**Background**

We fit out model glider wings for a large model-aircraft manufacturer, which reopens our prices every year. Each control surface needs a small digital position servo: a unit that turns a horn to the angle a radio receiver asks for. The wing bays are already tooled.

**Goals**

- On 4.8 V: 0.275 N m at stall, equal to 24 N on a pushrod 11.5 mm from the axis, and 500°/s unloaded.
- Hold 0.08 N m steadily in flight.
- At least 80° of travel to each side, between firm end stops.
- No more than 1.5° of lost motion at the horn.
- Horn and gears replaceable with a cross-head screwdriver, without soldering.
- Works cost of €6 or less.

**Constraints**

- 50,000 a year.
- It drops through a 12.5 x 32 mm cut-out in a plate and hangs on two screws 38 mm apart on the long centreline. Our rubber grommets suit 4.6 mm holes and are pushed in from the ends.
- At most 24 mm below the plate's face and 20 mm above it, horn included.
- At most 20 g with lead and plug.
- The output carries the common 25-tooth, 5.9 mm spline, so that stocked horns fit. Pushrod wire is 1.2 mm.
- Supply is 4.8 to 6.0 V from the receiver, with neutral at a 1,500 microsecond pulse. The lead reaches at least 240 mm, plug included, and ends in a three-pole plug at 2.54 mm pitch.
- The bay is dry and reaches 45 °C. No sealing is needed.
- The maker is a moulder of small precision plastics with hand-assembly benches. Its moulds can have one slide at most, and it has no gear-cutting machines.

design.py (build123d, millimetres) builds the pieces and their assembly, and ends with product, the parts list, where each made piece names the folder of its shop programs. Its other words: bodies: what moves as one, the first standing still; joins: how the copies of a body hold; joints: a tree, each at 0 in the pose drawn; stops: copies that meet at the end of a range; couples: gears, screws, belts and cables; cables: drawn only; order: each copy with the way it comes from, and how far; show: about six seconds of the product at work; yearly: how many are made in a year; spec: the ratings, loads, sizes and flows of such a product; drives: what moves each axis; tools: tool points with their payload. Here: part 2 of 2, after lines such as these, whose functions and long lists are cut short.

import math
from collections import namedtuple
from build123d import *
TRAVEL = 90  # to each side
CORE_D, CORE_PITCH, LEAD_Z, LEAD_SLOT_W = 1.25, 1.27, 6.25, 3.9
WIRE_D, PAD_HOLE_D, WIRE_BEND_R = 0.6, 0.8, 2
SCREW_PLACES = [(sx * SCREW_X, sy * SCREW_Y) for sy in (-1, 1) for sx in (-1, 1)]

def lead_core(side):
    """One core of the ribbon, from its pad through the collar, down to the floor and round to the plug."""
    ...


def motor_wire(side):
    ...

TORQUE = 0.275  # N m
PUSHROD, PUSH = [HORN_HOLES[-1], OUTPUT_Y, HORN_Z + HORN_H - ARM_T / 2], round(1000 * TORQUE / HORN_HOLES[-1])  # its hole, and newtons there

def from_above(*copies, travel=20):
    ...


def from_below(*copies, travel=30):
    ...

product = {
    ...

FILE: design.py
    # Rails: 4.8 to 6 V, 1.4 A at stall, from the receiver by the red and black cores to the bridge and the regulator;
    #   3.3 V, 10 mA, from the regulator to the controller and the potentiometer.
    # Pulse: white core to the controller's capture input. Motor: by two wires from a bridge of four transistors that bear 2.9 A for good
    #   (reversing at full speed on 6 V takes 2.5). The controller drives each gate on its own, with dead time, and brakes on the low side.
    # Potentiometer: three legs in the board, the wiper to the controller's analogue input. There is no holding brake and no stop button.
    "cables": [
        *[{"d": CORE_D, "finish": f"{colour} plastic", "through": lead_core(side)} for side, colour in ((-1, "white"), (0, "#c8161d"), (1, "black"))],
        *[{"d": WIRE_D, "finish": f"{colour} plastic", "through": motor_wire(side)} for side, colour in ((-1, "red"), (1, "black"))],
    ],
    "order": [
        {"put": ["Middle case-1"]},
        from_above("Lower outer ring-1", "Lower inner ring-1"),
        from_above("Middle pin-1", "Far pin-1"),
        {"group": "motor", "steps": [{"put": ["Motor-1", "Motor shaft-1"]}, from_above("Motor pinion-1", travel=5)]},
        from_below("@motor"),
        # Potentiometer, lead and motor wires are soldered to the board on the bench. The wires then meet the motor's tags at the mouth of the case.
        {"group": "board", "steps": [{"put": ["Control board-1"]}, from_above("Insulating pad-1", travel=8), from_above("Potentiometer-1", "Potentiometer shaft-1", travel=8)]},
        from_below("@board"),
        from_above("First gear-1"),
        from_above("Second gear-1"),
        from_above("Third gear-1"),
        {"group": "output", "steps": [{"put": ["Output spindle-1"]}, from_above("Output gear-1", travel=8), from_above("Upper outer ring-1", "Upper inner ring-1", travel=10)]},
        from_above("@output", travel=25),
        from_above("Gear cover-1"),
        from_below("Bottom cover-1"),
        from_below(*[f"Case screw-{k + 1}" for k in range(len(SCREW_PLACES))]),
        from_above("Label-1"),
        from_above("Horn-1"),
        from_above("Horn screw-1"),
        from_above("Plug-1"),  # it comes crimped to the lead, which is soldered on before the board goes in
    ],
    "show": [
        {"move": {"output": 45}, "seconds": 0.8},
        {"move": {"output": -45}, "seconds": 1.2},
        {"move": {"output": 85}, "seconds": 1.4},
        {"move": {"output": -85}, "seconds": 1.6},
        {"move": {"output": 0}, "seconds": 1},
    ],
    "spec": {
        "grams": 17, "volts": 4.8, "watts": 5,
        "loads": [{"joint": "output", "newton_metres": TORQUE}, {"on": "Horn-1", "newtons": PUSH, "way": [0, 1, 0], "at": PUSHROD}],
        "work": [{"drive": "output", "by": "motor", "out": "output", "travel": 2 * TRAVEL, "newtons": 1000 * TORQUE, "rated": 277}],
    },
}
